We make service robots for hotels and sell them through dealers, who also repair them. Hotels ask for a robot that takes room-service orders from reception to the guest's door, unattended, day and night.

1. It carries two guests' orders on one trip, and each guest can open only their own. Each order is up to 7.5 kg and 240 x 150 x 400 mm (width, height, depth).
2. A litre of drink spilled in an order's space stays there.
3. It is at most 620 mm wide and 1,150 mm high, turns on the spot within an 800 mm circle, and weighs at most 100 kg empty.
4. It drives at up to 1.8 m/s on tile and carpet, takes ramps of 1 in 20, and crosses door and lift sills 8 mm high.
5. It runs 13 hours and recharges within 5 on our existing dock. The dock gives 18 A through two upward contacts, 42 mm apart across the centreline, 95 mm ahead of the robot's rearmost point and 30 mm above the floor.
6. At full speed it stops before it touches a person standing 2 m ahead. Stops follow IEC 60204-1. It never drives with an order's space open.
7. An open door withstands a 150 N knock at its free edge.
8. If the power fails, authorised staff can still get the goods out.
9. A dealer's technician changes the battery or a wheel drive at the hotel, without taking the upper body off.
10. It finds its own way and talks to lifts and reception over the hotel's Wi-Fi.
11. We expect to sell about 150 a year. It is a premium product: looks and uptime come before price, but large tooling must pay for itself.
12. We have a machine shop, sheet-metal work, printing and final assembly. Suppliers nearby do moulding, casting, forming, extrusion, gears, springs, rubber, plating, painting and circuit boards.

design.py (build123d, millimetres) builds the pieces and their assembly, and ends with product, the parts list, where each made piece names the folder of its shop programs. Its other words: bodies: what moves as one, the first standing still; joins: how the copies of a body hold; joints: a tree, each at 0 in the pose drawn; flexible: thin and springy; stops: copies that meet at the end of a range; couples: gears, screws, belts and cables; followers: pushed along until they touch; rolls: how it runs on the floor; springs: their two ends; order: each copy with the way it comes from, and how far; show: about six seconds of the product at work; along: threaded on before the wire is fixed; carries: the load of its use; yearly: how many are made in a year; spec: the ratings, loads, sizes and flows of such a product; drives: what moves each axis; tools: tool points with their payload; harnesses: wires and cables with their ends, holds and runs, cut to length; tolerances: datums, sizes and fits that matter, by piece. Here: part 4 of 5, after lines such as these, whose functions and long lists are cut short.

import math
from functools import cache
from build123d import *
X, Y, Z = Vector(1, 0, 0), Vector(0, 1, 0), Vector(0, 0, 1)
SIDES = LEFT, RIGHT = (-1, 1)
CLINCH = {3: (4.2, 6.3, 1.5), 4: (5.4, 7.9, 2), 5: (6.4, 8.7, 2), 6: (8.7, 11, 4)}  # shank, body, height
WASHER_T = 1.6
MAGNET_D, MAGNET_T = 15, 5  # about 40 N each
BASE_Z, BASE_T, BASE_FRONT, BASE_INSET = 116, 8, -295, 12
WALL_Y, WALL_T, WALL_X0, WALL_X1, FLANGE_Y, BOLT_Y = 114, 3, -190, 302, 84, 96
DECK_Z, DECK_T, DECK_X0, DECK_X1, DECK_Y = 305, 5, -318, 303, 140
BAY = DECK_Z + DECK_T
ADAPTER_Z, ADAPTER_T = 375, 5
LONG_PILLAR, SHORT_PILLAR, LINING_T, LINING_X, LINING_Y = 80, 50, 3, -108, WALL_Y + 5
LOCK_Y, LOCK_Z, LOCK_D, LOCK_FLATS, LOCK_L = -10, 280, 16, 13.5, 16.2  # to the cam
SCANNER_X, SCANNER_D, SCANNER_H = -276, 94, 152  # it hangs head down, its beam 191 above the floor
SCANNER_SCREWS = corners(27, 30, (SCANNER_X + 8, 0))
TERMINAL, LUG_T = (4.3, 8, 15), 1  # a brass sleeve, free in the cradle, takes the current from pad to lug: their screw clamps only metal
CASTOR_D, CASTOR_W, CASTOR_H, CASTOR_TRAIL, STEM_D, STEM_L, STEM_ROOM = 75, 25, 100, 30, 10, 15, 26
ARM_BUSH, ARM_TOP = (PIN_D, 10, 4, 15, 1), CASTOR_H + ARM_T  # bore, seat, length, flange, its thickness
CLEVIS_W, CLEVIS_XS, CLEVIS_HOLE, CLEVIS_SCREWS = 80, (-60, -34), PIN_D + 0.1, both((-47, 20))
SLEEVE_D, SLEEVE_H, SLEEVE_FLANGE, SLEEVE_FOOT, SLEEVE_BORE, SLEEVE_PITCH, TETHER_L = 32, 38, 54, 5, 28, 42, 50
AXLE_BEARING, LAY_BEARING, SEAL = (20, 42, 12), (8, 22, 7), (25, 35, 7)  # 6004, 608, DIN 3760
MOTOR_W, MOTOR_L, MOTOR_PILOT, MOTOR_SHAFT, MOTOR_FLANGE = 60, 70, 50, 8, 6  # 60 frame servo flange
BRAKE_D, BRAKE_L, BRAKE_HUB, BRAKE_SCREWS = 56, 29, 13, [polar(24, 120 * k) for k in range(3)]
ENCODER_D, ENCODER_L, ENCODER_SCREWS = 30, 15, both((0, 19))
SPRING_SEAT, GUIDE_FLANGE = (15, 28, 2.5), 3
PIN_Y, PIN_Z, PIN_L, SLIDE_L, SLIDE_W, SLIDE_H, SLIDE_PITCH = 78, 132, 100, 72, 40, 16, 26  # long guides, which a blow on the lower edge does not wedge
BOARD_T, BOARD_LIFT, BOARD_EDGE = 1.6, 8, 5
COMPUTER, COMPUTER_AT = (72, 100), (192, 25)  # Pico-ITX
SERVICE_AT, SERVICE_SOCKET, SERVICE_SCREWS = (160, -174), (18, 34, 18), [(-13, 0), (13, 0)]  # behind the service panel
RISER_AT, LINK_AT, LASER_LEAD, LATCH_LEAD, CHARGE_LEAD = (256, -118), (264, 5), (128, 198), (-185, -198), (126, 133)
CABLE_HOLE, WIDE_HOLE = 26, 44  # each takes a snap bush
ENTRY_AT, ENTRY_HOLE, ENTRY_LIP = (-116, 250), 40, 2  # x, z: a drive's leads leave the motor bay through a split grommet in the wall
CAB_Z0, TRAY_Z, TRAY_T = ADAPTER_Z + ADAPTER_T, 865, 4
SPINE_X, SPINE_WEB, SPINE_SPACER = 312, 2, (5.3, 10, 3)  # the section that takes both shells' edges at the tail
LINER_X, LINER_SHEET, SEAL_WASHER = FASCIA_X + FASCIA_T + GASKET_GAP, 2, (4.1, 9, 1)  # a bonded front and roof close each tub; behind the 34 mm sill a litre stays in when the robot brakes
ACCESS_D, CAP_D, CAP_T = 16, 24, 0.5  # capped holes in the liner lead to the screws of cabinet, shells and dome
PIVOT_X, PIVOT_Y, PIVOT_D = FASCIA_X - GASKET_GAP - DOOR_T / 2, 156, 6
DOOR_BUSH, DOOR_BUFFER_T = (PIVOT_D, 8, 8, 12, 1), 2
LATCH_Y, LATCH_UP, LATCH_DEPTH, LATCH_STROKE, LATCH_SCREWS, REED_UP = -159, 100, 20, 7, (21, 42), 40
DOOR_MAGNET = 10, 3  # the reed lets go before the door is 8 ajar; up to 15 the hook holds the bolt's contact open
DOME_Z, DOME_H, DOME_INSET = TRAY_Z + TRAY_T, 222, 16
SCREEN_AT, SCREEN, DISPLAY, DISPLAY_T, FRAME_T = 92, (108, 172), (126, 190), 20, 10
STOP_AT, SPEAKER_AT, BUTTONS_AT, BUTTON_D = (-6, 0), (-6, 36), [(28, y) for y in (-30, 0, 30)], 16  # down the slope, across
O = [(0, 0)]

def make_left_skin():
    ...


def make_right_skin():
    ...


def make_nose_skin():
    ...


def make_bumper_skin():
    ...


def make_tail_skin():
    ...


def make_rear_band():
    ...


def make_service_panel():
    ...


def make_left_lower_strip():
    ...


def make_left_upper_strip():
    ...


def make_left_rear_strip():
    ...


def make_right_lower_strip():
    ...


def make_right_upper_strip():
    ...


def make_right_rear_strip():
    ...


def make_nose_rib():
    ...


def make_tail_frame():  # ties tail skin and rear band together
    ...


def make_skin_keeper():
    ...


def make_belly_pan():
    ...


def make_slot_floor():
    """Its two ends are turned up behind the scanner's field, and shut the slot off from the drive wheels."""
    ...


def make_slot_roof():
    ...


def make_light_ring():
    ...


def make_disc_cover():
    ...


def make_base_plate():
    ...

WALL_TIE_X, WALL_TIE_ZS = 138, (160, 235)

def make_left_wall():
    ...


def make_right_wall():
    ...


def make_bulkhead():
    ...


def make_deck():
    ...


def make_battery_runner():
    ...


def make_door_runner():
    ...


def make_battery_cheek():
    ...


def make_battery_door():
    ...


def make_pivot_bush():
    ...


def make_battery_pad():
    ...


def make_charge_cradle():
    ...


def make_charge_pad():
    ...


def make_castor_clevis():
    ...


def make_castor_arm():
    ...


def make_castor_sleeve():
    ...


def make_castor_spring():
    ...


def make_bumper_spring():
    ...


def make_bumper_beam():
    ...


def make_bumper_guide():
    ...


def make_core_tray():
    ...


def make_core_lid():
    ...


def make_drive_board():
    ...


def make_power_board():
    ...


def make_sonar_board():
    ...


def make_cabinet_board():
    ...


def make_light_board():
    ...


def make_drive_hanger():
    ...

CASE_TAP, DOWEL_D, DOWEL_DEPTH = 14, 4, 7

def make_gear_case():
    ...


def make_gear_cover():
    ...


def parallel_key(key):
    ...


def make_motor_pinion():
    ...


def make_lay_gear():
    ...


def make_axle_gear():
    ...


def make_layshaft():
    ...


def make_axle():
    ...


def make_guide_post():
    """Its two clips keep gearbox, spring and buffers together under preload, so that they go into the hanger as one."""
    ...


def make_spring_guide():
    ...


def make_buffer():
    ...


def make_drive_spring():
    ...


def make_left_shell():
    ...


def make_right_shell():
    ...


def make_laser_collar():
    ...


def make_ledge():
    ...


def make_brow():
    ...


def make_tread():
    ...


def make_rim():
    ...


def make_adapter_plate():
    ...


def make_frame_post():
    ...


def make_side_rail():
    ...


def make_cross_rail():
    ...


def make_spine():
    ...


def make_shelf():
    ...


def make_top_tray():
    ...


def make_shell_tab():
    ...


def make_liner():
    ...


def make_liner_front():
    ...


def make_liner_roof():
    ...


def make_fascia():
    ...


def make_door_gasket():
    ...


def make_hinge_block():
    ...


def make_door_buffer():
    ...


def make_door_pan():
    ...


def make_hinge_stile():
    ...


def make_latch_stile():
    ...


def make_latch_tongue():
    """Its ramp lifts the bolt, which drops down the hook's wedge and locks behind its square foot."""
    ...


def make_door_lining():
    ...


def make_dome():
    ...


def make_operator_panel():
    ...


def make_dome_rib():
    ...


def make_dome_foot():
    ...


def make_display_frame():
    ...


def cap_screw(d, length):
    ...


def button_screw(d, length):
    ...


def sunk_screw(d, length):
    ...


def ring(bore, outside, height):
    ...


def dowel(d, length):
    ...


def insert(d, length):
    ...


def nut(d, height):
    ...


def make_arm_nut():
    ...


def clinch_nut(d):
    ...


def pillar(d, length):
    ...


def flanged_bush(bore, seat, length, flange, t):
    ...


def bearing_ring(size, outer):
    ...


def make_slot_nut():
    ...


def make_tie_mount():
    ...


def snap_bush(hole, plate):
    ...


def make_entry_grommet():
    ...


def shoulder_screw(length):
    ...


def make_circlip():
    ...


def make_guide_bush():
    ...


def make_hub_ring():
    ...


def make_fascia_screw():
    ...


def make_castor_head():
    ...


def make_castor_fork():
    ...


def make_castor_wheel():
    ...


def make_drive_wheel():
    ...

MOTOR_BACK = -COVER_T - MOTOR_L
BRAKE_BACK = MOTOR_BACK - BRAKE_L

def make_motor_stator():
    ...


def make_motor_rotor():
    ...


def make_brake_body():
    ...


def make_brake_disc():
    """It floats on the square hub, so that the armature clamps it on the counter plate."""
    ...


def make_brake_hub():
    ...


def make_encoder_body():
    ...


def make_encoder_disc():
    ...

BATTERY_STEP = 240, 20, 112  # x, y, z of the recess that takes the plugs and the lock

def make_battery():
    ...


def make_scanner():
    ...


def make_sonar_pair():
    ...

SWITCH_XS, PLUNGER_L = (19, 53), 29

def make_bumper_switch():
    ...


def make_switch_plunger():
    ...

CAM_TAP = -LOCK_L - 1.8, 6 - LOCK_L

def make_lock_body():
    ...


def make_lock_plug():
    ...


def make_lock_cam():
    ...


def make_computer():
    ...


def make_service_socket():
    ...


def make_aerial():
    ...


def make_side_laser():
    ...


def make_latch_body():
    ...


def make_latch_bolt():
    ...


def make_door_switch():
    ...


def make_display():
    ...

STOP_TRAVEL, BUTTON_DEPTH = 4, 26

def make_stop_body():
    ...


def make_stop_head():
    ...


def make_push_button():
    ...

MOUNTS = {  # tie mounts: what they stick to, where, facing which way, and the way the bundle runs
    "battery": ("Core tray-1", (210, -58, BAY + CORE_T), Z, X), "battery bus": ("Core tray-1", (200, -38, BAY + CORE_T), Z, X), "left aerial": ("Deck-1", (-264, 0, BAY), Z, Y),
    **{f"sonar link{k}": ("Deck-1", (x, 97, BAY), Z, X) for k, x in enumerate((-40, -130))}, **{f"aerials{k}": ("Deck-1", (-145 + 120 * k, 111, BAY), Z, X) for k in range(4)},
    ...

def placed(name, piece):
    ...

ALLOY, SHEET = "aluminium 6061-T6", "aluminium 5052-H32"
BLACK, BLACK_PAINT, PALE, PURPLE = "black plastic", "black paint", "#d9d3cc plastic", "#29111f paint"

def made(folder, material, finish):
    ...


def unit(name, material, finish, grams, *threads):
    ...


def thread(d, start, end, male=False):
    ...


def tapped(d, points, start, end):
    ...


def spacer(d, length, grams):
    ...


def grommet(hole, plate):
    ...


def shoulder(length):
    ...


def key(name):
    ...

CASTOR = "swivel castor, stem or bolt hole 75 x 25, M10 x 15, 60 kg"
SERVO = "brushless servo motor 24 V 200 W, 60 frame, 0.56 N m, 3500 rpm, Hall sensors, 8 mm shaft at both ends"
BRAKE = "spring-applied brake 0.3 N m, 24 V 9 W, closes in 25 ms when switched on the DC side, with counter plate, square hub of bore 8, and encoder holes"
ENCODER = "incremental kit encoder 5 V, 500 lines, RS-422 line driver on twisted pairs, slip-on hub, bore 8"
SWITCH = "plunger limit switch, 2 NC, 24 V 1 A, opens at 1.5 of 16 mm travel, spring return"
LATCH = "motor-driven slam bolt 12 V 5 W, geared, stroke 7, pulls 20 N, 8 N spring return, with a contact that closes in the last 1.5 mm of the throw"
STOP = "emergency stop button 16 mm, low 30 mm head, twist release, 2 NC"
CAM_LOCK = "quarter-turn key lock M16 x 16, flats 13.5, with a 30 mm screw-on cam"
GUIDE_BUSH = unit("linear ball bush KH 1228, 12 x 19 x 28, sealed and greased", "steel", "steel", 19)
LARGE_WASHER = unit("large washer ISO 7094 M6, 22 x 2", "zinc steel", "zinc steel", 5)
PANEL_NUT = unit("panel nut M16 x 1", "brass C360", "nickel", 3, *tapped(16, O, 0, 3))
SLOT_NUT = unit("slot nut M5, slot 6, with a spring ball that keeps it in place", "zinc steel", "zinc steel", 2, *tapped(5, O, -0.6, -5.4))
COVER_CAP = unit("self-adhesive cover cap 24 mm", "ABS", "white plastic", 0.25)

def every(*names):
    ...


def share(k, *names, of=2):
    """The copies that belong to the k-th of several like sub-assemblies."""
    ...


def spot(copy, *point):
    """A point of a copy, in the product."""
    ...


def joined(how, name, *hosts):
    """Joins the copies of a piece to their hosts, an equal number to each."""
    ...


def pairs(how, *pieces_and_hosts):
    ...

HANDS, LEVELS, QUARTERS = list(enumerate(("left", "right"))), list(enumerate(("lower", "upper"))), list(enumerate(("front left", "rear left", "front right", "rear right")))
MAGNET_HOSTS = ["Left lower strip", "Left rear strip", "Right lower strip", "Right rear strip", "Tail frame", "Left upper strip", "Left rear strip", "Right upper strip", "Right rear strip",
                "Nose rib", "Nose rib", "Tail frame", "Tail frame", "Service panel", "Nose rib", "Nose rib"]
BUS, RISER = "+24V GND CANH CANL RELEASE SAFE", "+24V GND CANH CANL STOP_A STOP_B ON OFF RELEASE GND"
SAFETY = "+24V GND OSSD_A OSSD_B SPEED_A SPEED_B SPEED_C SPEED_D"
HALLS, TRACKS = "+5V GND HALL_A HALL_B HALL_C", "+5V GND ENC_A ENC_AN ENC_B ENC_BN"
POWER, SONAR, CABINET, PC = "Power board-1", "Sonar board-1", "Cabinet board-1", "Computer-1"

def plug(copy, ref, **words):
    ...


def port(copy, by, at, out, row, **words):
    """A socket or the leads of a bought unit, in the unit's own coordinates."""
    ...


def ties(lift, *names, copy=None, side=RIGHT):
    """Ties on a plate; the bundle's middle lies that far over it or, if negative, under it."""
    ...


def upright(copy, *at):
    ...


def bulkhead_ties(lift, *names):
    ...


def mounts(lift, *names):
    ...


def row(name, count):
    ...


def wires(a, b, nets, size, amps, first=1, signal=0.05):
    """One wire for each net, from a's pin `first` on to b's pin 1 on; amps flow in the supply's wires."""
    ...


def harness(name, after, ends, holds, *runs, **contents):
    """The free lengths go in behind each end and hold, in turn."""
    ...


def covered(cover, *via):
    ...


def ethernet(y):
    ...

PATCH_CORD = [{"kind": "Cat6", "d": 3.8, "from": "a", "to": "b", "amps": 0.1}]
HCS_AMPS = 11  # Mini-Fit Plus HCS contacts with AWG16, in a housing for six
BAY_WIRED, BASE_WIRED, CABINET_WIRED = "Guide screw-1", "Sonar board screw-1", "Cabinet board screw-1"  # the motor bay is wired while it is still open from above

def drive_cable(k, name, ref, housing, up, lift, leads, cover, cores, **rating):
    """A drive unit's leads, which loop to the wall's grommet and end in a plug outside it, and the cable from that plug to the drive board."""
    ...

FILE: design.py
def drive_harnesses(k, hand):
    s, board = SIDES[k], f"Drive board-{k + 1}"
    lead = lambda piece, up, out, along: port(f"{piece}-{k + 1}", "lead", (up, -s * out, along), Y * -s, Z)
    return [
        *drive_cable(k, "motor", "J3", "Mini-Fit 2x3", 32, 9.8, {"motor": lead("Motor stator", -12, MOTOR_W / 2, MOTOR_BACK + 24), "brake": lead("Brake body", 0, BRAKE_D / 2, BRAKE_BACK + 12)}, "braid",
                     [*wires("pair", "motor", "U V W", "AWG16 silicone", 0, signal=10.3), ["COIL", "pair.4", "brake.1", "AWG18 silicone red", 0.4], ["BRAKE", "pair.6", "brake.2", "AWG18 silicone blue", 0.4]], amps=HCS_AMPS),
        *drive_cable(k, "feedback", "J4", "Micro-Fit 2x6", 39, -8.2, {"hall": lead("Motor stator", 14, MOTOR_W / 2, MOTOR_BACK + 8), "encoder": lead("Encoder body", 0, ENCODER_D / 2, BRAKE_BACK - 8)}, "twisted",
                     wires("pair", "hall", HALLS, "AWG26 flex", 0.02) + wires("pair", "encoder", TRACKS, "AWG26 flex", 0.08, 7)),
        harness(f"{hand.title()} drive supply", BASE_WIRED, {"a": plug(POWER, f"J{3 + k}", keyed="male to female"), "b": plug(board, "J1")}, {}, ["a", "b"], wires=wires("a", "b", f"GND VM_{'LR'[k]}>VM", "AWG14 silicone", 10.3)),
        harness(f"{hand.title()} drive bus", BASE_WIRED, {"a": plug(POWER, f"J{5 + k}", keyed="numbered sleeve"), "b": plug(board, "J2")}, {}, covered("twisted", "a", "b"),
                wires=wires("a", "b", BUS + (" SPEED_A SPEED_B VALID_L>VALID", " SPEED_C>SPEED_A SPEED_D>SPEED_B VALID_R>VALID")[k], "AWG22", 0.1)),
        harness(f"{hand.title()} light", BASE_WIRED, {"a": plug(POWER, f"J{11 + k}"), "b": plug(f"Light board-{k + 1}", "J1")}, ties(2.2, "light", copy=f"Drive hanger-{k + 1}", side=s),
                covered("braid", "a", (24, s * 100, 338), (4, s * 152, 322), (0, s * 145, 306), "light", (40, s * 190, 275), "b"), wires=wires("a", "b", "+12V GND LIGHT", "AWG24", 0.1)),
        harness(f"{hand.title()} laser", CABINET_WIRED, {"a": plug(CABINET, f"J{4 + k}"), "b": port(f"Side laser-{k + 1}", "JST XH 3", (10, s * 30, -24), Y * s, X)},
                {**ties(1.7, f"{hand} laser"), **mounts(1.7, f"{hand} rail")},
                ["a", f"{hand} laser", (LASER_LEAD[0], s * LASER_LEAD[1], DOME_Z), f"{hand} rail", "b"], wires=wires("a", "b", f"+24V GND FIELD{k}", "AWG22", 0.13)),
    ]


BUTTONS = "ON", "OFF", "RELEASE"

HARNESSES = [
    harness("Battery", "Battery-1", {"a": plug(POWER, "J1"), "b": port("Battery-1", "XT90", (270, BATTERY_STEP[1], 126), -Y, X, keyed="male to female")}, mounts(5.6, "battery"),
            ["a", "battery", (246, -57, 324), (262, -55, 303), (268, -34, 266), "b"], wires=wires("a", "b", "GND BAT", "6 mm2 silicone", 24)),
    harness("Battery bus", "Battery-1", {"a": plug(POWER, "J8"), "b": port("Battery-1", "JST PH 4", (254, BATTERY_STEP[1], 148), -Y, X)}, mounts(1.5, "battery bus"),
            covered("twisted", "a", (150, -34, 338), "battery bus", (244, -39, 321), (255, -40, 303), "b"), wires=wires("a", "b", "GND CANH CANL ON", "AWG24", 0.05)),
    harness("Charging", BASE_WIRED, {"a": plug(POWER, "J2"), **{name: {"on": screw, "by": "ring M4", "at": spot(sleeve, 0, 0, TERMINAL[2]), "out": -X, "row": Z} for name, screw, sleeve in zip(("minus", "plus"), every("Terminal screw"), every("Terminal sleeve"))}},
            {**ties(-5.4, "charge"), **{f"wall{k}": upright("Right wall-1", WALL_TIE_X, WALL_Y + 5.4, z) for k, z in enumerate(WALL_TIE_ZS)}},
            ["a", (116, 125, 329), (130, 153, 308), "wall1", "wall0", (*CHARGE_LEAD, BASE_Z), "charge"], ["charge", (160, -10, 70), "minus"], ["charge", (165, 22, 65), "plus"],
            wires=[["GND", "a.1", "minus.1", "AWG10 silicone black", 18], ["CHARGE", "a.2", "plus.1", "AWG10 silicone red", 18]]),
    *[one for k, hand in HANDS for one in drive_harnesses(k, hand)],
    harness("Computer supply", BASE_WIRED, {"a": plug(POWER, "J7"), "b": port(PC, "JST XH 4", (4.5 - COMPUTER[0] / 2, 0, 11), Z, Y)}, {}, covered("twisted", "a", "b"), wires=wires("a", "b", "+12V GND CANH CANL", "AWG22", 1.3)),
    harness("Scanner supply", BASE_WIRED, {"a": plug(POWER, "J9"), "b": port("Scanner-1", "Micro-Fit 2x4", (38, -51, -40), -Y, Z)}, ties(2.4, *row("scanner", 2)),
            ["a", (0, -100, 335), *row("scanner", 2), (-205, -116, DECK_Z), (-218, -90, 270), "b"], wires=wires("a", "b", SAFETY, "AWG22", 0.35)),
    harness("Scanner network", BASE_WIRED, {"a": ethernet(20), "b": port("Scanner-1", "RJ45", (38, 51, -55), Y, Z)}, ties(2, *row("net", 4)),
            ["a", (268, 75, 322), (250, 118, 316), *row("net", 4), (-170, 120, 324), (-206, 116, DECK_Z), (-214, 106, 262), "b"], cables=PATCH_CORD),
    harness("Aerials", BASE_WIRED, {**{hand: port(f"Aerial-{k + 1}", "lead", ((0, 14, 5), (14, 0, 5))[k], (Y, X)[k], Z) for k, hand in HANDS}, **{f"{hand} radio": port(PC, "SMA", (18, 44, 12 + 12 * k), X, Y) for k, hand in HANDS}},
            mounts(1.5, "left aerial", *row("aerials", 4)), ["left", "left aerial", (-245, 70, 314), (-185, 108, 315), "aerials0"], ["right", (-185, 108, 320), "aerials0"],
            row("aerials", 4), ["aerials3", (246, 90, 322), "left radio"], ["aerials3", (250, 92, 332), "right radio"],
            cables=[{"kind": "coax", "d": 1.8, "from": hand, "to": f"{hand} radio", "amps": 0.01} for _, hand in HANDS]),
    harness("Sonar link", BASE_WIRED, {"a": plug(POWER, "J10"), "b": plug(SONAR, "J1")}, mounts(1.4, *row("sonar link", 2)),
            ["a", (0, 92, 335), *row("sonar link", 2), (-170, 80, 322), "b"], wires=wires("a", "b", "+5V GND SONAR_TX SONAR_RX BUMP", "AWG26", 0.1)),
    harness("Sonars and bumper", BAY_WIRED,
            {**{f"J{k}": plug(SONAR, f"J{k}", keyed="numbered sleeve", after=BASE_WIRED) for k in range(2, 7)}, **{f"sonar{k}": port(copy, "JST PH 4", (-6, 0, -2), -X, Y, keyed="numbered sleeve") for k, copy in enumerate(every("Sonar pair"))},
             **{hand: port(f"Bumper switch-{k + 1}", "lead", (SWITCH_XS[1], 0, 7), X, Y) for k, hand in HANDS}},
            {**ties(-1.8, *row("keel", 4), "front sonars"), **ties(1.3, "switches"), **bulkhead_ties(2.8, "sonars low", "sonars high"), "fan": {"at": (-166, 0, 325), "along": Z}},
            ["sonar0", "front sonars"], ["sonar1", "front sonars"], ["sonar2", (285, -25, 104), "keel0"], ["sonar3", (285, 25, 104), "keel0"], ["left", "switches"], ["right", "switches"],
            [*row("keel", 4), (-162, 0, BASE_Z), (-168, 0, 148), "sonars low"], ["front sonars", (-170, -3, BASE_Z), "sonars low"], ["switches", (-182, 5, 136), "sonars low"],
            ["sonars low", "sonars high", "fan"], *[["fan", f"J{k}"] for k in range(2, 7)],
            wires=[*[w for k in range(4) for w in wires(f"J{k + 2}", f"sonar{k}", f"+5V GND PING{k} ECHO{k}", "AWG26 flex", 0.02)],
                   *wires("J6", "left", "GND LOOP", "AWG26 flex", 0.06, 1, 0.06), *wires("J6", "right", "LOOP BUMP", "AWG26 flex", 0.06, 3, 0.06)]),
    harness("Riser", CABINET_WIRED, {"a": plug(POWER, "J13"), "b": plug(CABINET, "J1")}, {**ties(3.4, "riser end"), **mounts(3.4, "riser", *row("riser rail", 3))},
            ["a", (142, -144, 355), "riser"], covered("braid", "riser", (236, -130, 354), (*RISER_AT, ADAPTER_Z), *row("riser rail", 3), (*RISER_AT, TRAY_Z), (230, -100, 889), "riser end"), ["riser end", (145, -45, 914), "b"],
            wires=wires("a", "b", RISER, "AWG22", 1.2)),
    harness("Display network", CABINET_WIRED, {"a": ethernet(LINK_AT[1] - COMPUTER_AT[1]), "b": port("Display-1", "RJ45", (30, 50, -DISPLAY_T), -Z, Y)}, {**mounts(2, *row("link rail", 3)), **ties(2, *row("link", 3))},
            ["a", (268, LINK_AT[1], ADAPTER_Z), *row("link rail", 3), (256, LINK_AT[1], TRAY_Z), (228, 40, 892), *row("link", 3), (-150, 110, 878), (-200, 60, 881), (-140, 20, 896), "b"], cables=PATCH_CORD),
    harness("Service network", CABINET_WIRED, {"a": ethernet(0), "b": port("Service socket-1", "RJ45", (0, SERVICE_SOCKET[1] / 2, -SERVICE_SOCKET[2] / 2), Y, X)}, mounts(2, "service"),
            ["a", (288, 10, 335), (280, -22, 358), "service", (240, -97, 362), (185, -104, 364), "b"], cables=PATCH_CORD),
    harness("Display supply", CABINET_WIRED, {"a": plug(CABINET, "J6"), "b": port("Display-1", "JST XH 4", (30, -40, -DISPLAY_T), -Z, Y)}, ties(2, "display"),
            covered("twisted", "a", "display", (-120, -70, 878), (-190, -95, 881), (-190, -30, 886), (-145, -30, 911), "b"), wires=wires("a", "b", "+12V GND AUDIO GND", "AWG22", 0.85)),
    harness("Operator panel", "Speaker-1",
            {"a": plug(CABINET, "J2", after="@dome"), "stop": port("Stop body-1", "solder", (0, 0, -BUTTON_DEPTH), -Z, Y, pitch=3.5),
             **{name: port(copy, "solder", (0, 0, -BUTTON_DEPTH), -Z, Y, pitch=6) for name, copy in zip(BUTTONS, every("Push button"))}, "speaker": port("Speaker-1", "solder", (0, 0, 6), Z, Y, pitch=6)},
            {**mounts(3.2, "panel"), "fan": {"at": (185, 0, 931), "along": -Z}},
            covered("braid", "a", (100, 20, 936), (55, -40, 946), (110, -115, 954), (195, -100, 968), "panel"),  # this loop lets the dome be lifted 300 mm to unplug it
            ["panel", "fan"], *[["fan", name] for name in ("stop", *BUTTONS, "speaker")],
            wires=[*wires("a", "stop", "+24V STOP_A +24V STOP_B", "AWG22", 0.06), *[w for k, name in enumerate(BUTTONS[:2]) for w in wires("a", name, f"{name} GND", "AWG24", 0.01, 5 + 2 * k)],
                   *wires("a", "RELEASE", "RELEASE +24V", "AWG22", 0.8, 9), *wires("a", "speaker", "SPEAKER GND", "AWG24", 0.3, 11, 0.3)]),
    harness("Doors", CABINET_WIRED,
            {"a": plug(CABINET, "J3"), **{f"{tier} latch": port(f"Latch body-{k + 1}", "JST PH 4", (LATCH_DEPTH / 2, 0, 31.5), X, Y) for k, tier in LEVELS},
             **{f"{tier} reed": port(f"Door switch-{k + 1}", "JST PH 2", (7, 0, 8), X, Y) for k, tier in LEVELS}},
            {**ties(2.2, "latches", "latches end"), **mounts(2.2, "door rail1", "door rail2")},
            ["a", "latches", "latches end", (*LATCH_LEAD, DOME_Z), "door rail2"], covered("sleeve", "door rail2", "door rail1"), ["door rail2", "upper latch"], ["door rail2", (-195, -165, 706), "upper reed"], ["door rail1", "lower latch"],
            ["door rail1", (-195, -162, 473), "lower reed"],
            wires=[w for k, tier in LEVELS for w in (
                *wires("a", f"{tier} latch", f"+12V COIL{k}", "AWG24", 0.42, 1 + 4 * k, 0.42), [f"DOOR{k}", f"a.{3 + 4 * k}", f"{tier} latch.3", "AWG24 blue", 0.01],
                [f"THROWN{k}", f"{tier} latch.4", f"{tier} reed.1", "AWG24 white", 0.01], ["GND", f"a.{4 + 4 * k}", f"{tier} reed.2", "AWG24 black", 0.01])]),
]


if __name__ == "__main__":
    assembly = Compound(children=[
        *placed("Base plate", make_base_plate()),  # Base plate
        *placed("Left wall", make_left_wall()),  # Left wall
        *placed("Right wall", make_right_wall()),  # Right wall
        *placed("Bulkhead", make_bulkhead()),  # Bulkhead
        *placed("Deck", make_deck()),  # Deck
        *placed("Wall nut", clinch_nut(6)),  # Wall nut
        *placed("Wall bolt", cap_screw(6, 16)),  # Wall bolt
        *placed("Deck nut", clinch_nut(6)),  # Deck nut
        *placed("Deck screw", button_screw(6, 12)),  # Deck screw
        *placed("Bay pillar", pillar(6, ADAPTER_Z - BAY)),  # Bay pillar
        *placed("Bulkhead nut", clinch_nut(5)),  # Bulkhead nut
        *placed("Bulkhead screw", button_screw(5, 10)),  # Bulkhead screw
        *placed("Hanger stud", ring(0, 6, 16)),  # Hanger stud
        *placed("Hanger clinch nut", clinch_nut(6)),  # Hanger clinch nut
        *placed("Hanger washer", ring(6.4, 12, WASHER_T)),  # Hanger washer
        *placed("Hanger nut", nut(6, 5.2)),  # Hanger nut
        *placed("Hanger screw", cap_screw(6, 12)),  # Hanger screw
        *placed("Belly pan", make_belly_pan()),  # Belly pan
        *placed("Pan pillar", pillar(4, LONG_PILLAR)),  # Pan pillar
        *placed("Pan screw", button_screw(4, 10)),  # Pan screw
        *placed("Slot floor", make_slot_floor()),  # Slot floor
        *placed("Floor pillar", pillar(4, SHORT_PILLAR)),  # Floor pillar
        *placed("Floor screw", button_screw(4, 10)),  # Floor screw
        *placed("Slot roof", make_slot_roof()),  # Slot roof
        *placed("Roof pillar", pillar(4, LONG_PILLAR)),  # Roof pillar
        *placed("Roof screw", button_screw(4, 10)),  # Roof screw
        *placed("Base grommet", snap_bush(CABLE_HOLE, BASE_T)),  # Base grommet
        *placed("Deck grommet", snap_bush(CABLE_HOLE, DECK_T)),  # Deck grommet
        *placed("Wide grommet", snap_bush(WIDE_HOLE, DECK_T)),  # Wide grommet
        *placed("Entry grommet", make_entry_grommet()),  # Entry grommet
        *placed("Battery", make_battery()),  # Battery
        *placed("Battery runner", make_battery_runner()),  # Battery runner
        *placed("Runner screw", cap_screw(4, 16)),  # Runner screw
        *placed("Battery cheek", make_battery_cheek()),  # Battery cheek
        *placed("Battery door", make_battery_door()),  # Battery door
        *placed("Battery pad", make_battery_pad()),  # Battery pad
        *placed("Door runner", make_door_runner()),  # Door runner
        *placed("Door runner screw", button_screw(4, 8)),  # Door runner screw
        *placed("Pivot bush", make_pivot_bush()),  # Pivot bush
        *placed("Pivot nut", clinch_nut(4)),  # Pivot nut
        *placed("Pivot screw", button_screw(4, 12)),  # Pivot screw
        *placed("Lock body", make_lock_body()),  # Lock body
        *placed("Lock plug", make_lock_plug()),  # Lock plug
        *placed("Lock cam", make_lock_cam()),  # Lock cam
        *placed("Cam screw", button_screw(4, 6)),  # Cam screw
        *placed("Lock nut", nut(LOCK_D, 3)),  # Lock nut
        *placed("Charge cradle", make_charge_cradle()),  # Charge cradle
        *placed("Cradle screw", cap_screw(4, 12)),  # Cradle screw
        *placed("Charge pad", make_charge_pad()),  # Charge pad
        *placed("Pad screw", sunk_screw(4, 16)),  # Pad screw
        *placed("Pad nut", nut(4, 3.2)),  # Pad nut
        *placed("Terminal screw", sunk_screw(4, 25)),  # Terminal screw
        *placed("Terminal sleeve", ring(*TERMINAL)),  # Terminal sleeve
        *placed("Terminal washer", ring(4.3, 9, 0.5)),  # Terminal washer
        *placed("Terminal nut", nut(4, 3.2)),  # Terminal nut
        *placed("Castor sleeve", make_castor_sleeve()),  # Castor sleeve
        *placed("Sleeve screw", cap_screw(5, 12)),  # Sleeve screw
        *placed("Castor spring", make_castor_spring()),  # Castor spring
        *placed("Castor tether", shoulder_screw(TETHER_L)),  # Castor tether
        *placed("Castor clevis", make_castor_clevis()),  # Castor clevis
        *placed("Clevis screw", button_screw(5, 10)),  # Clevis screw
        *placed("Castor arm", make_castor_arm()),  # Castor arm
        *placed("Arm bush", flanged_bush(*ARM_BUSH)),  # Arm bush
        *placed("Arm pin", shoulder_screw(CLEVIS_W)),  # Arm pin
        *placed("Arm nut", make_arm_nut()),  # Arm nut
        *placed("Stem nut", nut(STEM_D, 8.4)),  # Stem nut
        *placed("Castor head", make_castor_head()),  # Castor head
        *placed("Castor fork", make_castor_fork()),  # Castor fork
        *placed("Castor wheel", make_castor_wheel()),  # Castor wheel
        *placed("Drive hanger", make_drive_hanger()),  # Drive hanger
        *placed("Guide post", make_guide_post()),  # Guide post
        *placed("Circlip", make_circlip()),  # Circlip
        *placed("Upper guide screw", button_screw(6, 12)),  # Upper guide screw
        *placed("Lower guide screw", button_screw(6, 12)),  # Lower guide screw
        *placed("Upper guide bush", make_guide_bush()),  # Upper guide bush
        *placed("Lower guide bush", make_guide_bush()),  # Lower guide bush
        *placed("Buffer", make_buffer()),  # Buffer
        *placed("Spring guide", make_spring_guide()),  # Spring guide
        *placed("Spring seat", ring(*SPRING_SEAT)),  # Spring seat
        *placed("Drive spring", make_drive_spring()),  # Drive spring
        *placed("Gear case", make_gear_case()),  # Gear case
        *placed("Gear cover", make_gear_cover()),  # Gear cover
        *placed("Cover screw", cap_screw(4, 20)),  # Cover screw
        *placed("Cover dowel", dowel(DOWEL_D, 14)),  # Cover dowel
        *placed("Axle", make_axle()),  # Axle
        *placed("Axle gear", make_axle_gear()),  # Axle gear
        *placed("Gear key", parallel_key("gear")),  # Gear key
        *placed("Axle bearing inner", bearing_ring(AXLE_BEARING, False)),  # Axle bearing inner
        *placed("Axle bearing outer", bearing_ring(AXLE_BEARING, True)),  # Axle bearing outer
        *placed("Hub ring", make_hub_ring()),  # Hub ring
        *placed("Shaft seal", ring(*SEAL)),  # Shaft seal
        *placed("Drive wheel", make_drive_wheel()),  # Drive wheel
        *placed("Wheel key", parallel_key("wheel")),  # Wheel key
        *placed("Wheel washer", ring(6.6, 22, 2)),  # Wheel washer
        *placed("Wheel screw", button_screw(6, 16)),  # Wheel screw
        *placed("Layshaft", make_layshaft()),  # Layshaft
        *placed("Lay gear", make_lay_gear()),  # Lay gear
        *placed("Lay key", parallel_key("lay")),  # Lay key
        *placed("Lay bearing inner", bearing_ring(LAY_BEARING, False)),  # Lay bearing inner
        *placed("Lay bearing outer", bearing_ring(LAY_BEARING, True)),  # Lay bearing outer
        *placed("Motor stator", make_motor_stator()),  # Motor stator
        *placed("Motor rotor", make_motor_rotor()),  # Motor rotor
        *placed("Motor screw", cap_screw(4, 16)),  # Motor screw
        *placed("Motor pinion", make_motor_pinion()),  # Motor pinion
        *placed("Pinion key", parallel_key("pinion")),  # Pinion key
        *placed("Brake key", parallel_key("pinion")),  # Brake key
        *placed("Brake body", make_brake_body()),  # Brake body
        *placed("Brake disc", make_brake_disc()),  # Brake disc
        *placed("Brake hub", make_brake_hub()),  # Brake hub
        *placed("Brake screw", cap_screw(3, 35)),  # Brake screw
        *placed("Encoder body", make_encoder_body()),  # Encoder body
        *placed("Encoder disc", make_encoder_disc()),  # Encoder disc
        *placed("Encoder screw", button_screw(3, 6)),  # Encoder screw
        *placed("Bumper skin", make_bumper_skin()),  # Bumper skin
        *placed("Bumper beam", make_bumper_beam()),  # Bumper beam
        *placed("Bumper guide", make_bumper_guide()),  # Bumper guide
        *placed("Guide screw", button_screw(5, 25)),  # Guide screw
        *placed("Bumper pin", shoulder_screw(PIN_L)),  # Bumper pin
        *placed("Pin insert", insert(6, 12)),  # Pin insert
        *placed("Bumper spring", make_bumper_spring()),  # Bumper spring
        *placed("Bumper switch", make_bumper_switch()),  # Bumper switch
        *placed("Switch plunger", make_switch_plunger()),  # Switch plunger
        *placed("Switch screw", cap_screw(3, 20)),  # Switch screw
        *placed("Sonar pair", make_sonar_pair()),  # Sonar pair
        *placed("Sonar insert", insert(3, 6)),  # Sonar insert
        *placed("Sonar screw", cap_screw(3, 30)),  # Sonar screw
        *placed("Scanner", make_scanner()),  # Scanner
        *placed("Scanner screw", button_screw(5, 12)),  # Scanner screw
        *placed("Aerial", make_aerial()),  # Aerial
        *placed("Core tray", make_core_tray()),  # Core tray
        *placed("Core lid", make_core_lid()),  # Core lid
        *placed("Core screw", button_screw(4, 8)),  # Core screw
        *placed("Lid nut", clinch_nut(3)),  # Lid nut
        *placed("Lid screw", button_screw(3, 6)),  # Lid screw
        *placed("Core standoff", ring(3, CLINCH[3][0], BOARD_LIFT)),  # Core standoff
        *placed("Core board screw", button_screw(3, 6)),  # Core board screw
        *placed("Drive board", make_drive_board()),  # Drive board
        *placed("Power board", make_power_board()),  # Power board
        *placed("Computer", make_computer()),  # Computer
        *placed("Fuse pillar", pillar(3, BOARD_LIFT)),  # Fuse pillar
        *placed("Fuse pillar screw", button_screw(3, 6)),  # Fuse pillar screw
        *placed("Sonar board", make_sonar_board()),  # Sonar board
        *placed("Sonar board pillar", pillar(3, BOARD_LIFT)),  # Sonar board pillar
        *placed("Sonar board screw", button_screw(3, 6)),  # Sonar board screw
        *placed("Left skin", make_left_skin()),  # Left skin
        *placed("Right skin", make_right_skin()),  # Right skin
        *placed("Nose skin", make_nose_skin()),  # Nose skin
        *placed("Tail skin", make_tail_skin()),  # Tail skin
        *placed("Rear band", make_rear_band()),  # Rear band
        *placed("Service panel", make_service_panel()),  # Service panel
        *placed("Left lower strip", make_left_lower_strip()),  # Left lower strip
        *placed("Left upper strip", make_left_upper_strip()),  # Left upper strip
        *placed("Left rear strip", make_left_rear_strip()),  # Left rear strip
        *placed("Right lower strip", make_right_lower_strip()),  # Right lower strip
        *placed("Right upper strip", make_right_upper_strip()),  # Right upper strip
        *placed("Right rear strip", make_right_rear_strip()),  # Right rear strip
        *placed("Nose rib", make_nose_rib()),  # Nose rib
        *placed("Tail frame", make_tail_frame()),  # Tail frame
        *placed("Skin keeper", make_skin_keeper()),  # Skin keeper
        *placed("Lower keeper screw", sunk_screw(4, 12)),  # Lower keeper screw
        *placed("Upper keeper screw", sunk_screw(4, 10)),  # Upper keeper screw
        *placed("Deck keeper screw", sunk_screw(4, 10)),  # Deck keeper screw
        *placed("Skin magnet", ring(0, MAGNET_D, MAGNET_T)),  # Skin magnet
        *placed("Light board", make_light_board()),  # Light board
        *placed("Light ring", make_light_ring()),  # Light ring
        *placed("Disc cover", make_disc_cover()),  # Disc cover
        *placed("Light screw", button_screw(3, 12)),  # Light screw
        *placed("Adapter plate", make_adapter_plate()),  # Adapter plate
        *placed("Adapter screw", sunk_screw(6, 16)),  # Adapter screw
        *placed("Adapter grommet", snap_bush(CABLE_HOLE, ADAPTER_T)),  # Adapter grommet
        *placed("Service socket", make_service_socket()),  # Service socket
        *placed("Socket screw", button_screw(3, 6)),  # Socket screw
        *placed("Frame post", make_frame_post()),  # Frame post
        *placed("Spine", make_spine()),  # Spine
        *placed("Spine spacer", ring(*SPINE_SPACER)),  # Spine spacer
        *placed("Side rail", make_side_rail()),  # Side rail
        *placed("Cross rail", make_cross_rail()),  # Cross rail
        *placed("Side rail screw", button_screw(5, 25)),  # Side rail screw
        *placed("Cross rail screw", button_screw(5, 30)),  # Cross rail screw
        *placed("Post foot screw", button_screw(5, 16)),  # Post foot screw
        *placed("Post head screw", button_screw(5, 16)),  # Post head screw
        *placed("Shelf", make_shelf()),  # Shelf
        *placed("Shelf nut", make_slot_nut()),  # Shelf nut
        *placed("Shelf screw", button_screw(5, 8)),  # Shelf screw
        *placed("Top tray", make_top_tray()),  # Top tray
        *placed("Tray grommet", snap_bush(CABLE_HOLE, TRAY_T)),  # Tray grommet
        *placed("Tie mount", make_tie_mount()),  # Tie mount
        *placed("Liner", make_liner()),  # Liner
        *placed("Liner front", make_liner_front()),  # Liner front
        *placed("Liner roof", make_liner_roof()),  # Liner roof
        *placed("Liner gasket", make_door_gasket()),  # Liner gasket
        *placed("Liner washer", ring(*SEAL_WASHER)),  # Liner washer
        *placed("Liner screw", button_screw(4, 10)),  # Liner screw
        *placed("Cover cap", ring(0, CAP_D, CAP_T)),  # Cover cap
        *placed("Roof cap", ring(0, CAP_D, CAP_T)),  # Roof cap
        *placed("Left shell", make_left_shell()),  # Left shell
        *placed("Right shell", make_right_shell()),  # Right shell
        *placed("Shell tab", make_shell_tab()),  # Shell tab
        *placed("Tab insert", insert(5, 10)),  # Tab insert
        *placed("Tab screw", button_screw(5, 30)),  # Tab screw
        *placed("Side laser", make_side_laser()),  # Side laser
        *placed("Laser collar", make_laser_collar()),  # Laser collar
        *placed("Laser screw", cap_screw(3, 45)),  # Laser screw
        *placed("Fascia", make_fascia()),  # Fascia
        *placed("Fascia nut", make_slot_nut()),  # Fascia nut
        *placed("Fascia screw", make_fascia_screw()),  # Fascia screw
        *placed("Ledge", make_ledge()),  # Ledge
        *placed("Brow", make_brow()),  # Brow
        *placed("Ledge nut", clinch_nut(4)),  # Ledge nut
        *placed("Ledge screw", cap_screw(4, 20)),  # Ledge screw
        *placed("Tread", make_tread()),  # Tread
        *placed("Door gasket", make_door_gasket()),  # Door gasket
        *placed("Hinge block", make_hinge_block()),  # Hinge block
        *placed("Hinge pin", dowel(PIVOT_D, 18)),  # Hinge pin
        *placed("Hinge screw", button_screw(4, 10)),  # Hinge screw
        *placed("Door buffer", make_door_buffer()),  # Door buffer
        *placed("Door pan", make_door_pan()),  # Door pan
        *placed("Hinge stile", make_hinge_stile()),  # Hinge stile
        *placed("Stile stud", ring(0, 4, 10)),  # Stile stud
        *placed("Stile nut", nut(4, 3.2)),  # Stile nut
        *placed("Latch stile", make_latch_stile()),  # Latch stile
        *placed("Latch tongue", make_latch_tongue()),  # Latch tongue
        *placed("Tongue screw", sunk_screw(3, 20)),  # Tongue screw
        *placed("Door lining", make_door_lining()),  # Door lining
        *placed("Door bush", flanged_bush(*DOOR_BUSH)),  # Door bush
        *placed("Door magnet", ring(0, *DOOR_MAGNET)),  # Door magnet
        *placed("Door switch", make_door_switch()),  # Door switch
        *placed("Latch body", make_latch_body()),  # Latch body
        *placed("Latch bolt", make_latch_bolt()),  # Latch bolt
        *placed("Latch nut", clinch_nut(3)),  # Latch nut
        *placed("Latch screw", cap_screw(3, 25)),  # Latch screw
        *placed("Cabinet board", make_cabinet_board()),  # Cabinet board
        *placed("Cabinet board pillar", pillar(3, BOARD_LIFT)),  # Cabinet board pillar
        *placed("Cabinet board screw", button_screw(3, 6)),  # Cabinet board screw
        *placed("Rim", make_rim()),  # Rim
        *placed("Dome", make_dome()),  # Dome
        *placed("Dome rib", make_dome_rib()),  # Dome rib
        *placed("Dome insert", insert(4, 8)),  # Dome insert
        *placed("Dome foot", make_dome_foot()),  # Dome foot
        *placed("Foot screw", sunk_screw(4, 12)),  # Foot screw
        *placed("Dome screw", button_screw(4, 10)),  # Dome screw
        *placed("Display frame", make_display_frame()),  # Display frame
        *placed("Display", make_display()),  # Display
        *placed("Display insert", insert(3, 6)),  # Display insert
        *placed("Display screw", button_screw(3, 8)),  # Display screw
        *placed("Operator panel", make_operator_panel()),  # Operator panel
        *placed("Stop body", make_stop_body()),  # Stop body
        *placed("Stop head", make_stop_head()),  # Stop head
        *placed("Push button", make_push_button()),  # Push button
        *placed("Button nut", nut(BUTTON_D, 3)),  # Button nut
        *placed("Speaker", ring(0, 28, 6)),  # Speaker
    ])

product = {
    "name": "Hotel delivery robot",
    "yearly": 150,
    "pieces": {
        "Base plate": made("base_plate", ALLOY, "black anodised aluminium"),
        "Left wall": made("left_wall", SHEET, BLACK_PAINT),
        "Right wall": made("right_wall", SHEET, BLACK_PAINT),
        "Bulkhead": made("bulkhead", SHEET, BLACK_PAINT),
        "Deck": made("deck", ALLOY, "aluminium"),
        "Wall nut": {"bought": "CLINCH M6"},
        "Wall bolt": {"bought": "ISO4762 M6x16"},
        "Deck nut": {"bought": "CLINCH M6"},
        "Deck screw": {"bought": "ISO7380 M6x12"},
        "Bay pillar": spacer(6, ADAPTER_Z - BAY, 40),
        "Bulkhead nut": {"bought": "CLINCH M5"},
        "Bulkhead screw": {"bought": "ISO7380 M5x10"},
        "Hanger stud": {"bought": "STUD M6x16"},
        "Hanger clinch nut": {"bought": "CLINCH M6"},
        "Hanger washer": {"bought": "ISO7089 M6"},
        "Hanger nut": {"bought": "ISO4032 M6"},
        "Hanger screw": {"bought": "ISO4762 M6x12"},
        "Belly pan": made("belly_pan", "ABS", BLACK),
        "Pan pillar": spacer(4, LONG_PILLAR, 26),
        "Pan screw": {"bought": "ISO7380 M4x10"},
        "Slot floor": made("slot_floor", "ABS", BLACK),
        "Floor pillar": spacer(4, SHORT_PILLAR, 16),
        "Floor screw": {"bought": "ISO7380 M4x10"},
        "Slot roof": made("slot_roof", "ABS", BLACK),
        "Roof pillar": spacer(4, LONG_PILLAR, 26),
        "Roof screw": {"bought": "ISO7380 M4x10"},
        "Base grommet": grommet(CABLE_HOLE, BASE_T),
        "Deck grommet": grommet(CABLE_HOLE, DECK_T),
        "Wide grommet": grommet(WIDE_HOLE, DECK_T),
        "Entry grommet": unit(f"split cable grommet for two leads, for a {ENTRY_HOLE} mm hole in {WALL_T} mm plate", "rubber EPDM", "black rubber", 10),
        "Battery": unit("LiFePO4 battery 25.6 V 72 Ah with protection, thermistors, 30 A fuse and CAN port", "ABS", "dark grey plastic", 19000),
        "Battery runner": made("battery_runner", "acetal (POM)", "white plastic"),
        "Runner screw": {"bought": "ISO4762 M4x16"},
        "Battery cheek": made("battery_cheek", "ABS", BLACK),
        "Battery door": made("battery_door", SHEET, BLACK_PAINT),
        "Battery pad": made("battery_pad", "foam", "black foam"),
        "Door runner": made("door_runner", "acetal (POM)", "white plastic"),
        "Door runner screw": {"bought": "ISO7380 M4x8"},
        "Pivot bush": made("pivot_bush", "brass C360", "brass"),
        "Pivot nut": {"bought": "CLINCH M4"},
        "Pivot screw": {"bought": "ISO7380 M4x12"},
        "Lock body": unit(CAM_LOCK, "zinc", "chrome", 12, thread(LOCK_D, (0, 0, 0), (0, 0, 0.2 - LOCK_L), True)),
        "Lock plug": unit(CAM_LOCK, "zinc", "chrome", 9, *tapped(4, O, *CAM_TAP)),
        "Lock cam": unit(CAM_LOCK, "zinc steel", "zinc steel", 7),
        "Cam screw": {"bought": "ISO7380 M4x6"},
        "Lock nut": PANEL_NUT,
        "Charge cradle": made("charge_cradle", "PA12", BLACK),
        "Cradle screw": {"bought": "ISO4762 M4x12"},
        "Charge pad": made("charge_pad", "brass C260", "nickel"),
        "Pad screw": {"bought": "ISO10642 M4x16"},
        "Pad nut": {"bought": "ISO4032 M4"},
        "Terminal screw": {"bought": "ISO10642 M4x25"},
        "Terminal sleeve": unit("spacer sleeve 4.3 x 8 x 15", "brass C360", "nickel", 4.5),
        "Terminal washer": {"bought": "DIN137 M4"},
        "Terminal nut": {"bought": "ISO4032 M4"},
        "Castor sleeve": made("castor_sleeve", ALLOY, "aluminium"),
        "Sleeve screw": {"bought": "ISO4762 M5x12"},
        "Castor spring": made("castor_spring", "spring steel", "blackened steel"),
        "Castor tether": shoulder(TETHER_L),
        "Castor clevis": made("castor_clevis", "mild steel S235", "zinc steel"),
        "Clevis screw": {"bought": "ISO7380 M5x10"},

        "Castor arm": made("castor_arm", "mild steel S235", "zinc steel"),
        "Arm bush": unit("flanged polymer bush 8 x 10 x 4", "acetal (POM)", "grey plastic", 0.3),
        "Arm pin": shoulder(CLEVIS_W),
        "Arm nut": {"bought": "ISO7040 M6"},
        "Stem nut": {"bought": "ISO4032 M10"},
        "Castor head": unit(CASTOR, "zinc steel", "zinc steel", 63, thread(STEM_D, (0, 0, 0), (0, 0, STEM_L), True)),
        "Castor fork": unit(CASTOR, "zinc steel", "zinc steel", 118),
        "Castor wheel": unit(CASTOR, "rubber", "grey rubber", 101),
        "Drive hanger": made("drive_hanger", "mild steel S235", BLACK_PAINT),
        "Guide post": made("guide_post", "hardened shaft steel", "steel"),
        "Circlip": {**unit("shaft circlip DIN 471 12 x 1", "spring steel", "blackened steel", 0.5), "flexible": True},
        "Upper guide screw": {"bought": "ISO7380 M6x12"},
        "Lower guide screw": {"bought": "ISO7380 M6x12"},
        "Upper guide bush": GUIDE_BUSH,
        "Lower guide bush": GUIDE_BUSH,
        "Buffer": made("buffer", "rubber NR", "black rubber"),
        "Spring guide": made("spring_guide", "acetal (POM)", "white plastic"),
        "Spring seat": {"bought": "ISO7089 M14"},
        "Drive spring": made("drive_spring", "spring steel", "blackened steel"),
        "Gear case": made("gear_case", ALLOY, "aluminium"),
        "Gear cover": made("gear_cover", ALLOY, "aluminium"),
        "Cover screw": {"bought": "ISO4762 M4x20"},
        "Cover dowel": {"bought": "ISO2338 4x14"},
        "Axle": made("axle", "steel C45", "steel"),
        "Axle gear": made("axle_gear", "steel C45", "steel"),
        "Gear key": key("gear"),
        "Axle bearing inner": {"bought": "BEARING 6004"},  # radial clearance C3, as both rings are tight
        "Axle bearing outer": {"bought": "BEARING 6004"},  # radial clearance C3
        "Hub ring": unit("hardened inner ring LR 20 x 25 x 12.5", "steel", "steel", 16),
        "Shaft seal": unit("radial shaft seal DIN 3760 A {} x {} x {}".format(*SEAL), "rubber NBR", "black rubber", 7),
        "Drive wheel": unit("drive wheel 200 x 50, foam-filled non-marking tyre with a soft tread, friction at least 0.5 on tile, on a keyed aluminium hub, bore 17", "aluminium", "grey rubber", 1400),
        "Wheel key": key("wheel"),
        "Wheel washer": LARGE_WASHER,
        "Wheel screw": {"bought": "ISO7380 M6x16"},
        "Layshaft": made("layshaft", "alloy steel 42CrMo4", "steel"),
        "Lay gear": made("lay_gear", "steel C45", "steel"),
        "Lay key": key("lay"),
        "Lay bearing inner": {"bought": "BEARING 608"},  # radial clearance C3, for the tight journals
        "Lay bearing outer": {"bought": "BEARING 608"},
        "Motor stator": unit(SERVO, "steel", BLACK_PAINT, 850, *tapped(3, BRAKE_SCREWS, MOTOR_BACK, MOTOR_BACK + 8)),
        "Motor rotor": unit(SERVO, "steel", "steel", 280),
        "Motor screw": {"bought": "ISO4762 M4x16"},
        "Motor pinion": made("motor_pinion", "case-hardening steel 16MnCr5", "steel"),
        "Pinion key": key("pinion"),
        "Brake key": key("pinion"),
        "Brake body": unit(BRAKE, "mild steel S235", "zinc steel", 305, *tapped(3, ENCODER_SCREWS, BRAKE_BACK, BRAKE_BACK + 6)),
        "Brake disc": unit(BRAKE, "steel", "blackened steel", 25),
        "Brake hub": unit(BRAKE, "steel", "blackened steel", 8),
        "Brake screw": {"bought": "ISO4762 M3x35"},
        "Encoder body": unit(ENCODER, "PC", BLACK, 12),
        "Encoder disc": unit(ENCODER, "aluminium", "aluminium", 3),
        "Encoder screw": {"bought": "ISO7380 M3x6"},
        "Bumper skin": made("bumper_skin", "PC", PALE),
        "Bumper beam": made("bumper_beam", "PA12", BLACK),
        "Bumper guide": made("bumper_guide", "acetal (POM)", BLACK),
        "Guide screw": {"bought": "ISO7380 M5x25"},
        "Bumper pin": shoulder(PIN_L),
        "Pin insert": {"bought": "INSERT M6x12"},
        "Bumper spring": made("bumper_spring", "stainless steel 304", "stainless steel"),
        "Bumper switch": unit(SWITCH, "PBT-GF30", BLACK, 14),
        "Switch plunger": unit(SWITCH, "acetal (POM)", "red plastic", 1),
        "Switch screw": {"bought": "ISO4762 M3x20"},
        "Sonar pair": unit("ultrasonic range sensor, sender and receiver, 5 V 15 mA, 5 m", "ABS", BLACK, 22),
        "Sonar insert": {"bought": "INSERT M3x6"},
        "Sonar screw": {"bought": "ISO4762 M3x30"},
        "Scanner": unit("safety laser scanner 24 V 8 W, 250 degrees, 15 m, 3 m protective field, 80 ms, two 24 V push-pull encoder inputs (6 mA, 100 kHz) that switch its fields by speed", "aluminium", BLACK, 1200, *tapped(5, [(x - SCANNER_X, y) for x, y in SCANNER_SCREWS], 0, -9)),
        "Scanner screw": {"bought": "ISO7380 M5x12"},
        "Aerial": unit("self-adhesive Wi-Fi stub aerial 2.4 and 5 GHz with coax lead", "ABS", BLACK, 20),
        "Core tray": made("core_tray", SHEET, "aluminium"),
        "Core lid": made("core_lid", SHEET, "aluminium"),
        "Core screw": {"bought": "ISO7380 M4x8"},
        "Lid nut": {"bought": "CLINCH M3"},
        "Lid screw": {"bought": "ISO7380 M3x6"},
        "Core standoff": {"bought": "STANDOFF M3x8"},
        "Core board screw": {"bought": "ISO7380 M3x6"},
        "Drive board": made("drive_board", "FR4", "green"),
        "Power board": made("power_board", "FR4", "green"),
        "Computer": unit("Pico-ITX navigation computer 12 V 15 W with heat sink and its own 35 mm fan, Wi-Fi, CAN and three Ethernet ports", "aluminium", "black anodised aluminium", 220),
        "Fuse pillar": spacer(3, BOARD_LIFT, 2),
        "Fuse pillar screw": {"bought": "ISO7380 M3x6"},
        "Sonar board": made("sonar_board", "FR4", "green"),
        "Sonar board pillar": spacer(3, BOARD_LIFT, 2),
        "Sonar board screw": {"bought": "ISO7380 M3x6"},
        "Left skin": made("left_skin", "PC", PALE),
        "Right skin": made("right_skin", "PC", PALE),
        "Nose skin": made("nose_skin", "PC", PALE),
        "Tail skin": made("tail_skin", "PC", PALE),
        "Rear band": made("rear_band", "ABS", "chrome"),
        "Service panel": made("service_panel", "PA12", "#c9c9c4 paint"),
        "Left lower strip": made("left_lower_strip", "PA12", BLACK),
        "Left upper strip": made("left_upper_strip", "PA12", BLACK),
        "Left rear strip": made("left_rear_strip", "PA12", BLACK),
        "Right lower strip": made("right_lower_strip", "PA12", BLACK),
        "Right upper strip": made("right_upper_strip", "PA12", BLACK),
        "Right rear strip": made("right_rear_strip", "PA12", BLACK),
        "Nose rib": made("nose_rib", "PA12", BLACK),
        "Tail frame": made("tail_frame", "PA12", BLACK),
        "Skin keeper": made("skin_keeper", "mild steel S235", "zinc steel"),
        "Lower keeper screw": {"bought": "ISO10642 M4x12"},
        "Upper keeper screw": {"bought": "ISO10642 M4x10"},
        "Deck keeper screw": {"bought": "ISO10642 M4x10"},
        "Skin magnet": {"bought": "MAGNET 15x5"},
        "Light board": made("light_board", "FR4", "white"),
        "Light ring": made("light_ring", "acrylic", "#25e060 plastic"),
        "Disc cover": made("disc_cover", SHEET, "chrome"),
        "Light screw": {"bought": "ISO7380 M3x12"},
        "Adapter plate": made("adapter_plate", ALLOY, "aluminium"),
        "Adapter screw": {"bought": "ISO10642 M6x16"},
        "Adapter grommet": grommet(CABLE_HOLE, ADAPTER_T),
        "Service socket": unit("RJ45 coupler Cat6 with screw flange", "ABS", BLACK, 10),
        "Socket screw": {"bought": "ISO7380 M3x6"},
        "Frame post": made("frame_post", "aluminium 6063-T6", "aluminium"),
        "Spine": made("spine", "aluminium 6063-T6", PURPLE),
        "Spine spacer": unit("spacer ring 5.3 x 10 x 3", "aluminium", "aluminium", 0.5),
        "Side rail": made("side_rail", "aluminium 6063-T6", "aluminium"),
        "Cross rail": made("cross_rail", "aluminium 6063-T6", "aluminium"),
        "Side rail screw": {"bought": "ISO7380 M5x25"},
        "Cross rail screw": {"bought": "ISO7380 M5x30"},
        "Post foot screw": {"bought": "ISO7380 M5x16"},
        "Post head screw": {"bought": "ISO7380 M5x16"},
        "Shelf": made("shelf", ALLOY, "aluminium"),
        "Shelf nut": SLOT_NUT,
        "Shelf screw": {"bought": "ISO7380 M5x8"},
        "Top tray": made("top_tray", ALLOY, "aluminium"),
        "Tray grommet": grommet(CABLE_HOLE, TRAY_T),
        "Tie mount": unit("self-adhesive cable tie mount 13 x 13", "PA6", BLACK, 0.4),
        "Liner": made("liner", "ABS", "white plastic"),
        "Liner front": made("liner_front", "ABS", "white plastic"),
        "Liner roof": made("liner_roof", "ABS", "white plastic"),
        "Liner gasket": made("door_gasket", "foam", "white foam"),
        "Liner washer": unit("nylon sealing washer M4, 9 x 1", "PA6", "white plastic", 0.06),
        "Liner screw": {"bought": "ISO7380 M4x10"},
        "Cover cap": COVER_CAP,
        "Roof cap": COVER_CAP,
        "Left shell": made("left_shell", "ABS", PURPLE),
        "Right shell": made("right_shell", "ABS", PURPLE),
        "Shell tab": made("shell_tab", "ABS", BLACK),
        "Tab insert": {"bought": "INSERT M5x10"},
        "Tab screw": {"bought": "ISO7380 M5x30"},
        "Side laser": unit("2D laser scanner 24 V 3 W, 4 m, with field outputs", "zinc", "chrome", 150),
        "Laser collar": made("laser_collar", ALLOY, "chrome"),
        "Laser screw": {"bought": "ISO4762 M3x45"},
        "Fascia": made("fascia", SHEET, PURPLE),
        "Fascia nut": SLOT_NUT,
        "Fascia screw": unit("security screw M5 x 8, button head with a keyed pin socket", "stainless steel 304", "stainless steel", 2, thread(5, (0, 0, 0), (0, 0, -8), True)),
        "Ledge": made("ledge", "ABS", PURPLE),
        "Brow": made("brow", "ABS", PURPLE),
        "Ledge nut": {"bought": "CLINCH M4"},
        "Ledge screw": {"bought": "ISO4762 M4x20"},
        "Tread": made("tread", "stainless steel 304", "stainless steel"),
        "Door gasket": made("door_gasket", "foam", "grey foam"),
        "Hinge block": made("hinge_block", ALLOY, "aluminium"),
        "Hinge pin": unit("hardened dowel pin ISO 8734 6 x 18", "steel", "steel", 4),
        "Hinge screw": {"bought": "ISO7380 M4x10"},
        "Door buffer": made("door_buffer", "rubber NR", "black rubber"),
        "Door pan": made("door_pan", SHEET, "#d8d6d2 paint"),
        "Hinge stile": made("hinge_stile", ALLOY, "aluminium"),
        "Stile stud": {"bought": "STUD M4x10"},
        "Stile nut": {"bought": "ISO4032 M4"},
        "Latch stile": made("latch_stile", "PA12", "grey plastic"),
        "Latch tongue": made("latch_tongue", "stainless steel 304", "stainless steel"),
        "Tongue screw": {"bought": "ISO10642 M3x20"},
        "Door lining": made("door_lining", "ABS", "white plastic"),
        "Door bush": unit("flanged polymer bush 6 x 8 x 8", "acetal (POM)", "grey plastic", 0.3),
        "Door magnet": {"bought": "MAGNET 10x3"},
        "Door switch": unit("self-adhesive reed switch 0.5 A, closes at 3 mT, opens at 2 mT, with a JST PH socket", "ABS", "white plastic", 5),
        "Latch body": unit(LATCH, "zinc steel", "zinc steel", 70),
        "Latch bolt": unit(LATCH, "zinc steel", "chrome", 7),
        "Latch nut": {"bought": "CLINCH M3"},
        "Latch screw": {"bought": "ISO4762 M3x25"},
        "Cabinet board": made("cabinet_board", "FR4", "green"),
        "Cabinet board pillar": spacer(3, BOARD_LIFT, 2),
        "Cabinet board screw": {"bought": "ISO7380 M3x6"},
        "Rim": made("rim", "aluminium 6063-T6", "chrome"),
        "Dome": made("dome", "ABS", "#b4b2ad paint"),
        "Dome rib": made("dome_rib", "PA12", BLACK),
        "Dome insert": {"bought": "INSERT M4x8"},
        "Dome foot": made("dome_foot", ALLOY, "aluminium"),
        "Foot screw": {"bought": "ISO10642 M4x12"},
        "Dome screw": {"bought": "ISO7380 M4x10"},
        "Display frame": made("display_frame", "PA12", BLACK),
        "Display": unit("8 inch touch panel computer 12 V 10 W", "glass", "black glass", 650),
        "Display insert": {"bought": "INSERT M3x6"},
        "Display screw": {"bought": "ISO7380 M3x8"},
        "Operator panel": made("operator_panel", "PA12", "#4a4044 paint"),
        "Stop body": unit(STOP, "PA6", "yellow plastic", 16, thread(BUTTON_D, (0, 0, 0), (0, 0, -BUTTON_DEPTH), True)),
        "Stop head": unit(STOP, "PA6", "#8c1c24 plastic", 6),
        "Push button": unit("push button 16 mm, momentary, 1 NO, 24 V 1 A", "stainless steel 304", "chrome", 14, thread(BUTTON_D, (0, 0, 0), (0, 0, -BUTTON_DEPTH), True)),
        "Button nut": PANEL_NUT,
        "Speaker": unit("loudspeaker 28 mm, 8 ohm, 1 W", "steel", BLACK, 7),
    },
    "bodies": {
        "chassis": ["Base plate-1"],
        **{f"{hand} {name}": share(k, *pieces) for k, hand in HANDS for name, pieces in {
            "suspension": ("Gear case", "Gear cover", "Cover screw", "Cover dowel", "Upper guide bush", "Lower guide bush", "Spring seat", "Axle bearing outer", "Lay bearing outer", "Shaft seal",
                           "Motor stator", "Motor screw", "Brake body", "Brake screw", "Encoder body", "Encoder screw"),
            "wheel": ("Axle", "Axle gear", "Gear key", "Axle bearing inner", "Hub ring", "Drive wheel", "Wheel key", "Wheel washer", "Wheel screw"),
            "layshaft": ("Layshaft", "Lay gear", "Lay key", "Lay bearing inner"),
            "rotor": ("Motor rotor", "Motor pinion", "Pinion key", "Brake key", "Brake hub", "Brake disc", "Encoder disc"),
            "bumper switch": ("Switch plunger",)}.items()},
        **{f"{quarter} {name}": share(k, *pieces, of=4) for k, quarter in QUARTERS for name, pieces in {
            "arm": ("Castor arm", "Arm bush", "Stem nut", "Castor head"), "swivel": ("Castor fork",), "castor": ("Castor wheel",)}.items()},
        **{f"{tier} door": share(k, "Door pan", "Hinge stile", "Stile stud", "Stile nut", "Latch stile", "Latch tongue", "Tongue screw", "Door lining", "Door bush", "Door magnet") for k, tier in LEVELS},
        **{f"{tier} latch": share(k, "Latch bolt") for k, tier in LEVELS},
        "bumper": every("Bumper beam", "Bumper skin", "Bumper pin", "Pin insert", "Sonar insert") + share(0, "Sonar pair", "Sonar screw"),
        "tail cover": every("Tail skin", "Rear band", "Tail frame") + [copy for copy, host in zip(every("Skin magnet"), MAGNET_HOSTS) if host == "Tail frame"],
        "battery door": every("Battery door", "Battery pad", "Door runner", "Door runner screw", "Lock body", "Lock nut"),
        "battery lock": every("Lock plug", "Lock cam", "Cam screw"),
        "stop button": every("Stop head"),
    },
    "joins": [
        *[join for name in ("Wall nut", "Deck nut", "Hanger clinch nut", "Hanger stud", "Pivot nut") for join in joined("press", name, "Left wall", "Right wall")],
        *pairs("press", ("Bulkhead nut", "Bulkhead"), ("Lid nut", "Core tray"), ("Core standoff", "Core tray"), ("Ledge nut", "Fascia"), ("Latch nut", "Fascia"), ("Hinge pin", "Hinge block"), ("Door bush", "Hinge stile"), ("Stile stud", "Door pan"),
               ("Upper guide bush", "Gear case"), ("Lower guide bush", "Gear case"), ("Buffer", "Guide post"), ("Cover dowel", "Gear case"), ("Shaft seal", "Gear case"), ("Axle gear", "Axle"), ("Lay gear", "Layshaft"),
               ("Hub ring", "Axle")),
        *[[copy, host, "press"] for k, _ in HANDS for copy, host in zip(share(k, "Axle bearing outer"), share(k, "Gear cover", "Gear case"))],
        *pairs("press", ("Axle bearing inner", "Axle")),  # only the ring next to the wheel is pressed; the other is a push fit against a shoulder
        *pairs("press", ("Lay bearing inner", "Layshaft")),  # on the bench, by the inner rings; the outer rings lie shut in between case and cover
        *pairs("press", ("Pin insert", "Bumper beam"), ("Sonar insert", "Bumper beam"), ("Tab insert", "Shell tab"), ("Dome insert", "Dome rib"), ("Display insert", "Display frame")),  # knurled, and melted in
        *pairs("snap", ("Circlip", "Guide post"), ("Base grommet", "Base plate"), ("Deck grommet", "Deck"), ("Wide grommet", "Deck"), ("Adapter grommet", "Adapter plate"), ("Tray grommet", "Top tray")),
        *pairs("glue", *[(f"{hand} {which} strip", f"{hand} skin") for hand in ("Left", "Right") for which in ("lower", "upper", "rear")],
               ("Nose rib", "Nose skin"), ("Tail frame", "Tail skin"), ("Tail frame", "Rear band"), ("Bumper beam", "Bumper skin"), ("Disc cover", "Light ring"), ("Battery pad", "Battery door"),
               ("Aerial", "Deck"), ("Door buffer", "Hinge block"), ("Door gasket", "Fascia"), ("Door switch", "Fascia"), ("Hinge stile", "Door pan"), ("Latch stile", "Door pan"), ("Door lining", "Hinge stile"),
               ("Door lining", "Latch stile"), ("Door magnet", "Latch stile"), ("Cover cap", "Liner"), ("Rim", "Top tray"), ("Dome rib", "Dome"), ("Display frame", "Dome"), ("Operator panel", "Dome"),
               ("Speaker", "Operator panel"), ("Liner front", "Liner"), ("Liner roof", "Liner"), ("Liner gasket", "Liner front"), ("Roof cap", "Liner roof")),
        *pairs("glue", ("Motor pinion", "Motor rotor"), ("Brake hub", "Motor rotor"), ("Encoder disc", "Motor rotor")),  # retaining compound; keys carry the torque of pinion and brake
        *pairs("glue", ("Wheel screw", "Axle"), ("Upper guide screw", "Guide post"), ("Lower guide screw", "Guide post"), ("Motor screw", "Gear cover"), ("Cover screw", "Gear case"), ("Brake screw", "Motor stator"),
               ("Castor tether", "Castor sleeve"), ("Stem nut", "Castor head"), ("Clevis screw", "Base plate"), ("Bumper pin", "Pin insert"), ("Hinge screw", "Hinge block"), ("Cam screw", "Lock plug")),  # screwed in with a medium thread locker, which a key undoes
        *joined("snap", "Entry grommet", "Left wall", "Right wall"),
        *joined("glue", "Shell tab", "Left shell", "Right shell"),
        *joined("glue", "Battery cheek", "Left wall", "Right wall"),
        *[[copy, host, "glue"] for copy, (host, *_) in zip(every("Tie mount"), MOUNTS.values())],
        *joined("glue", "Tread", "Adapter plate", "Ledge"),
        *[[copy, f"{host}-1", "glue"] for copy, host in zip(every("Skin magnet"), MAGNET_HOSTS)],
        *[[copy, keeper, "magnet"] for copy, keeper, host in zip(every("Skin magnet"), every("Skin keeper"), MAGNET_HOSTS) if host != "Tail frame"],
        *[["Battery-1", runner, "rests"] for runner in every("Battery runner")],  # between the runners' stops, the cheeks and the door's pad
    ],
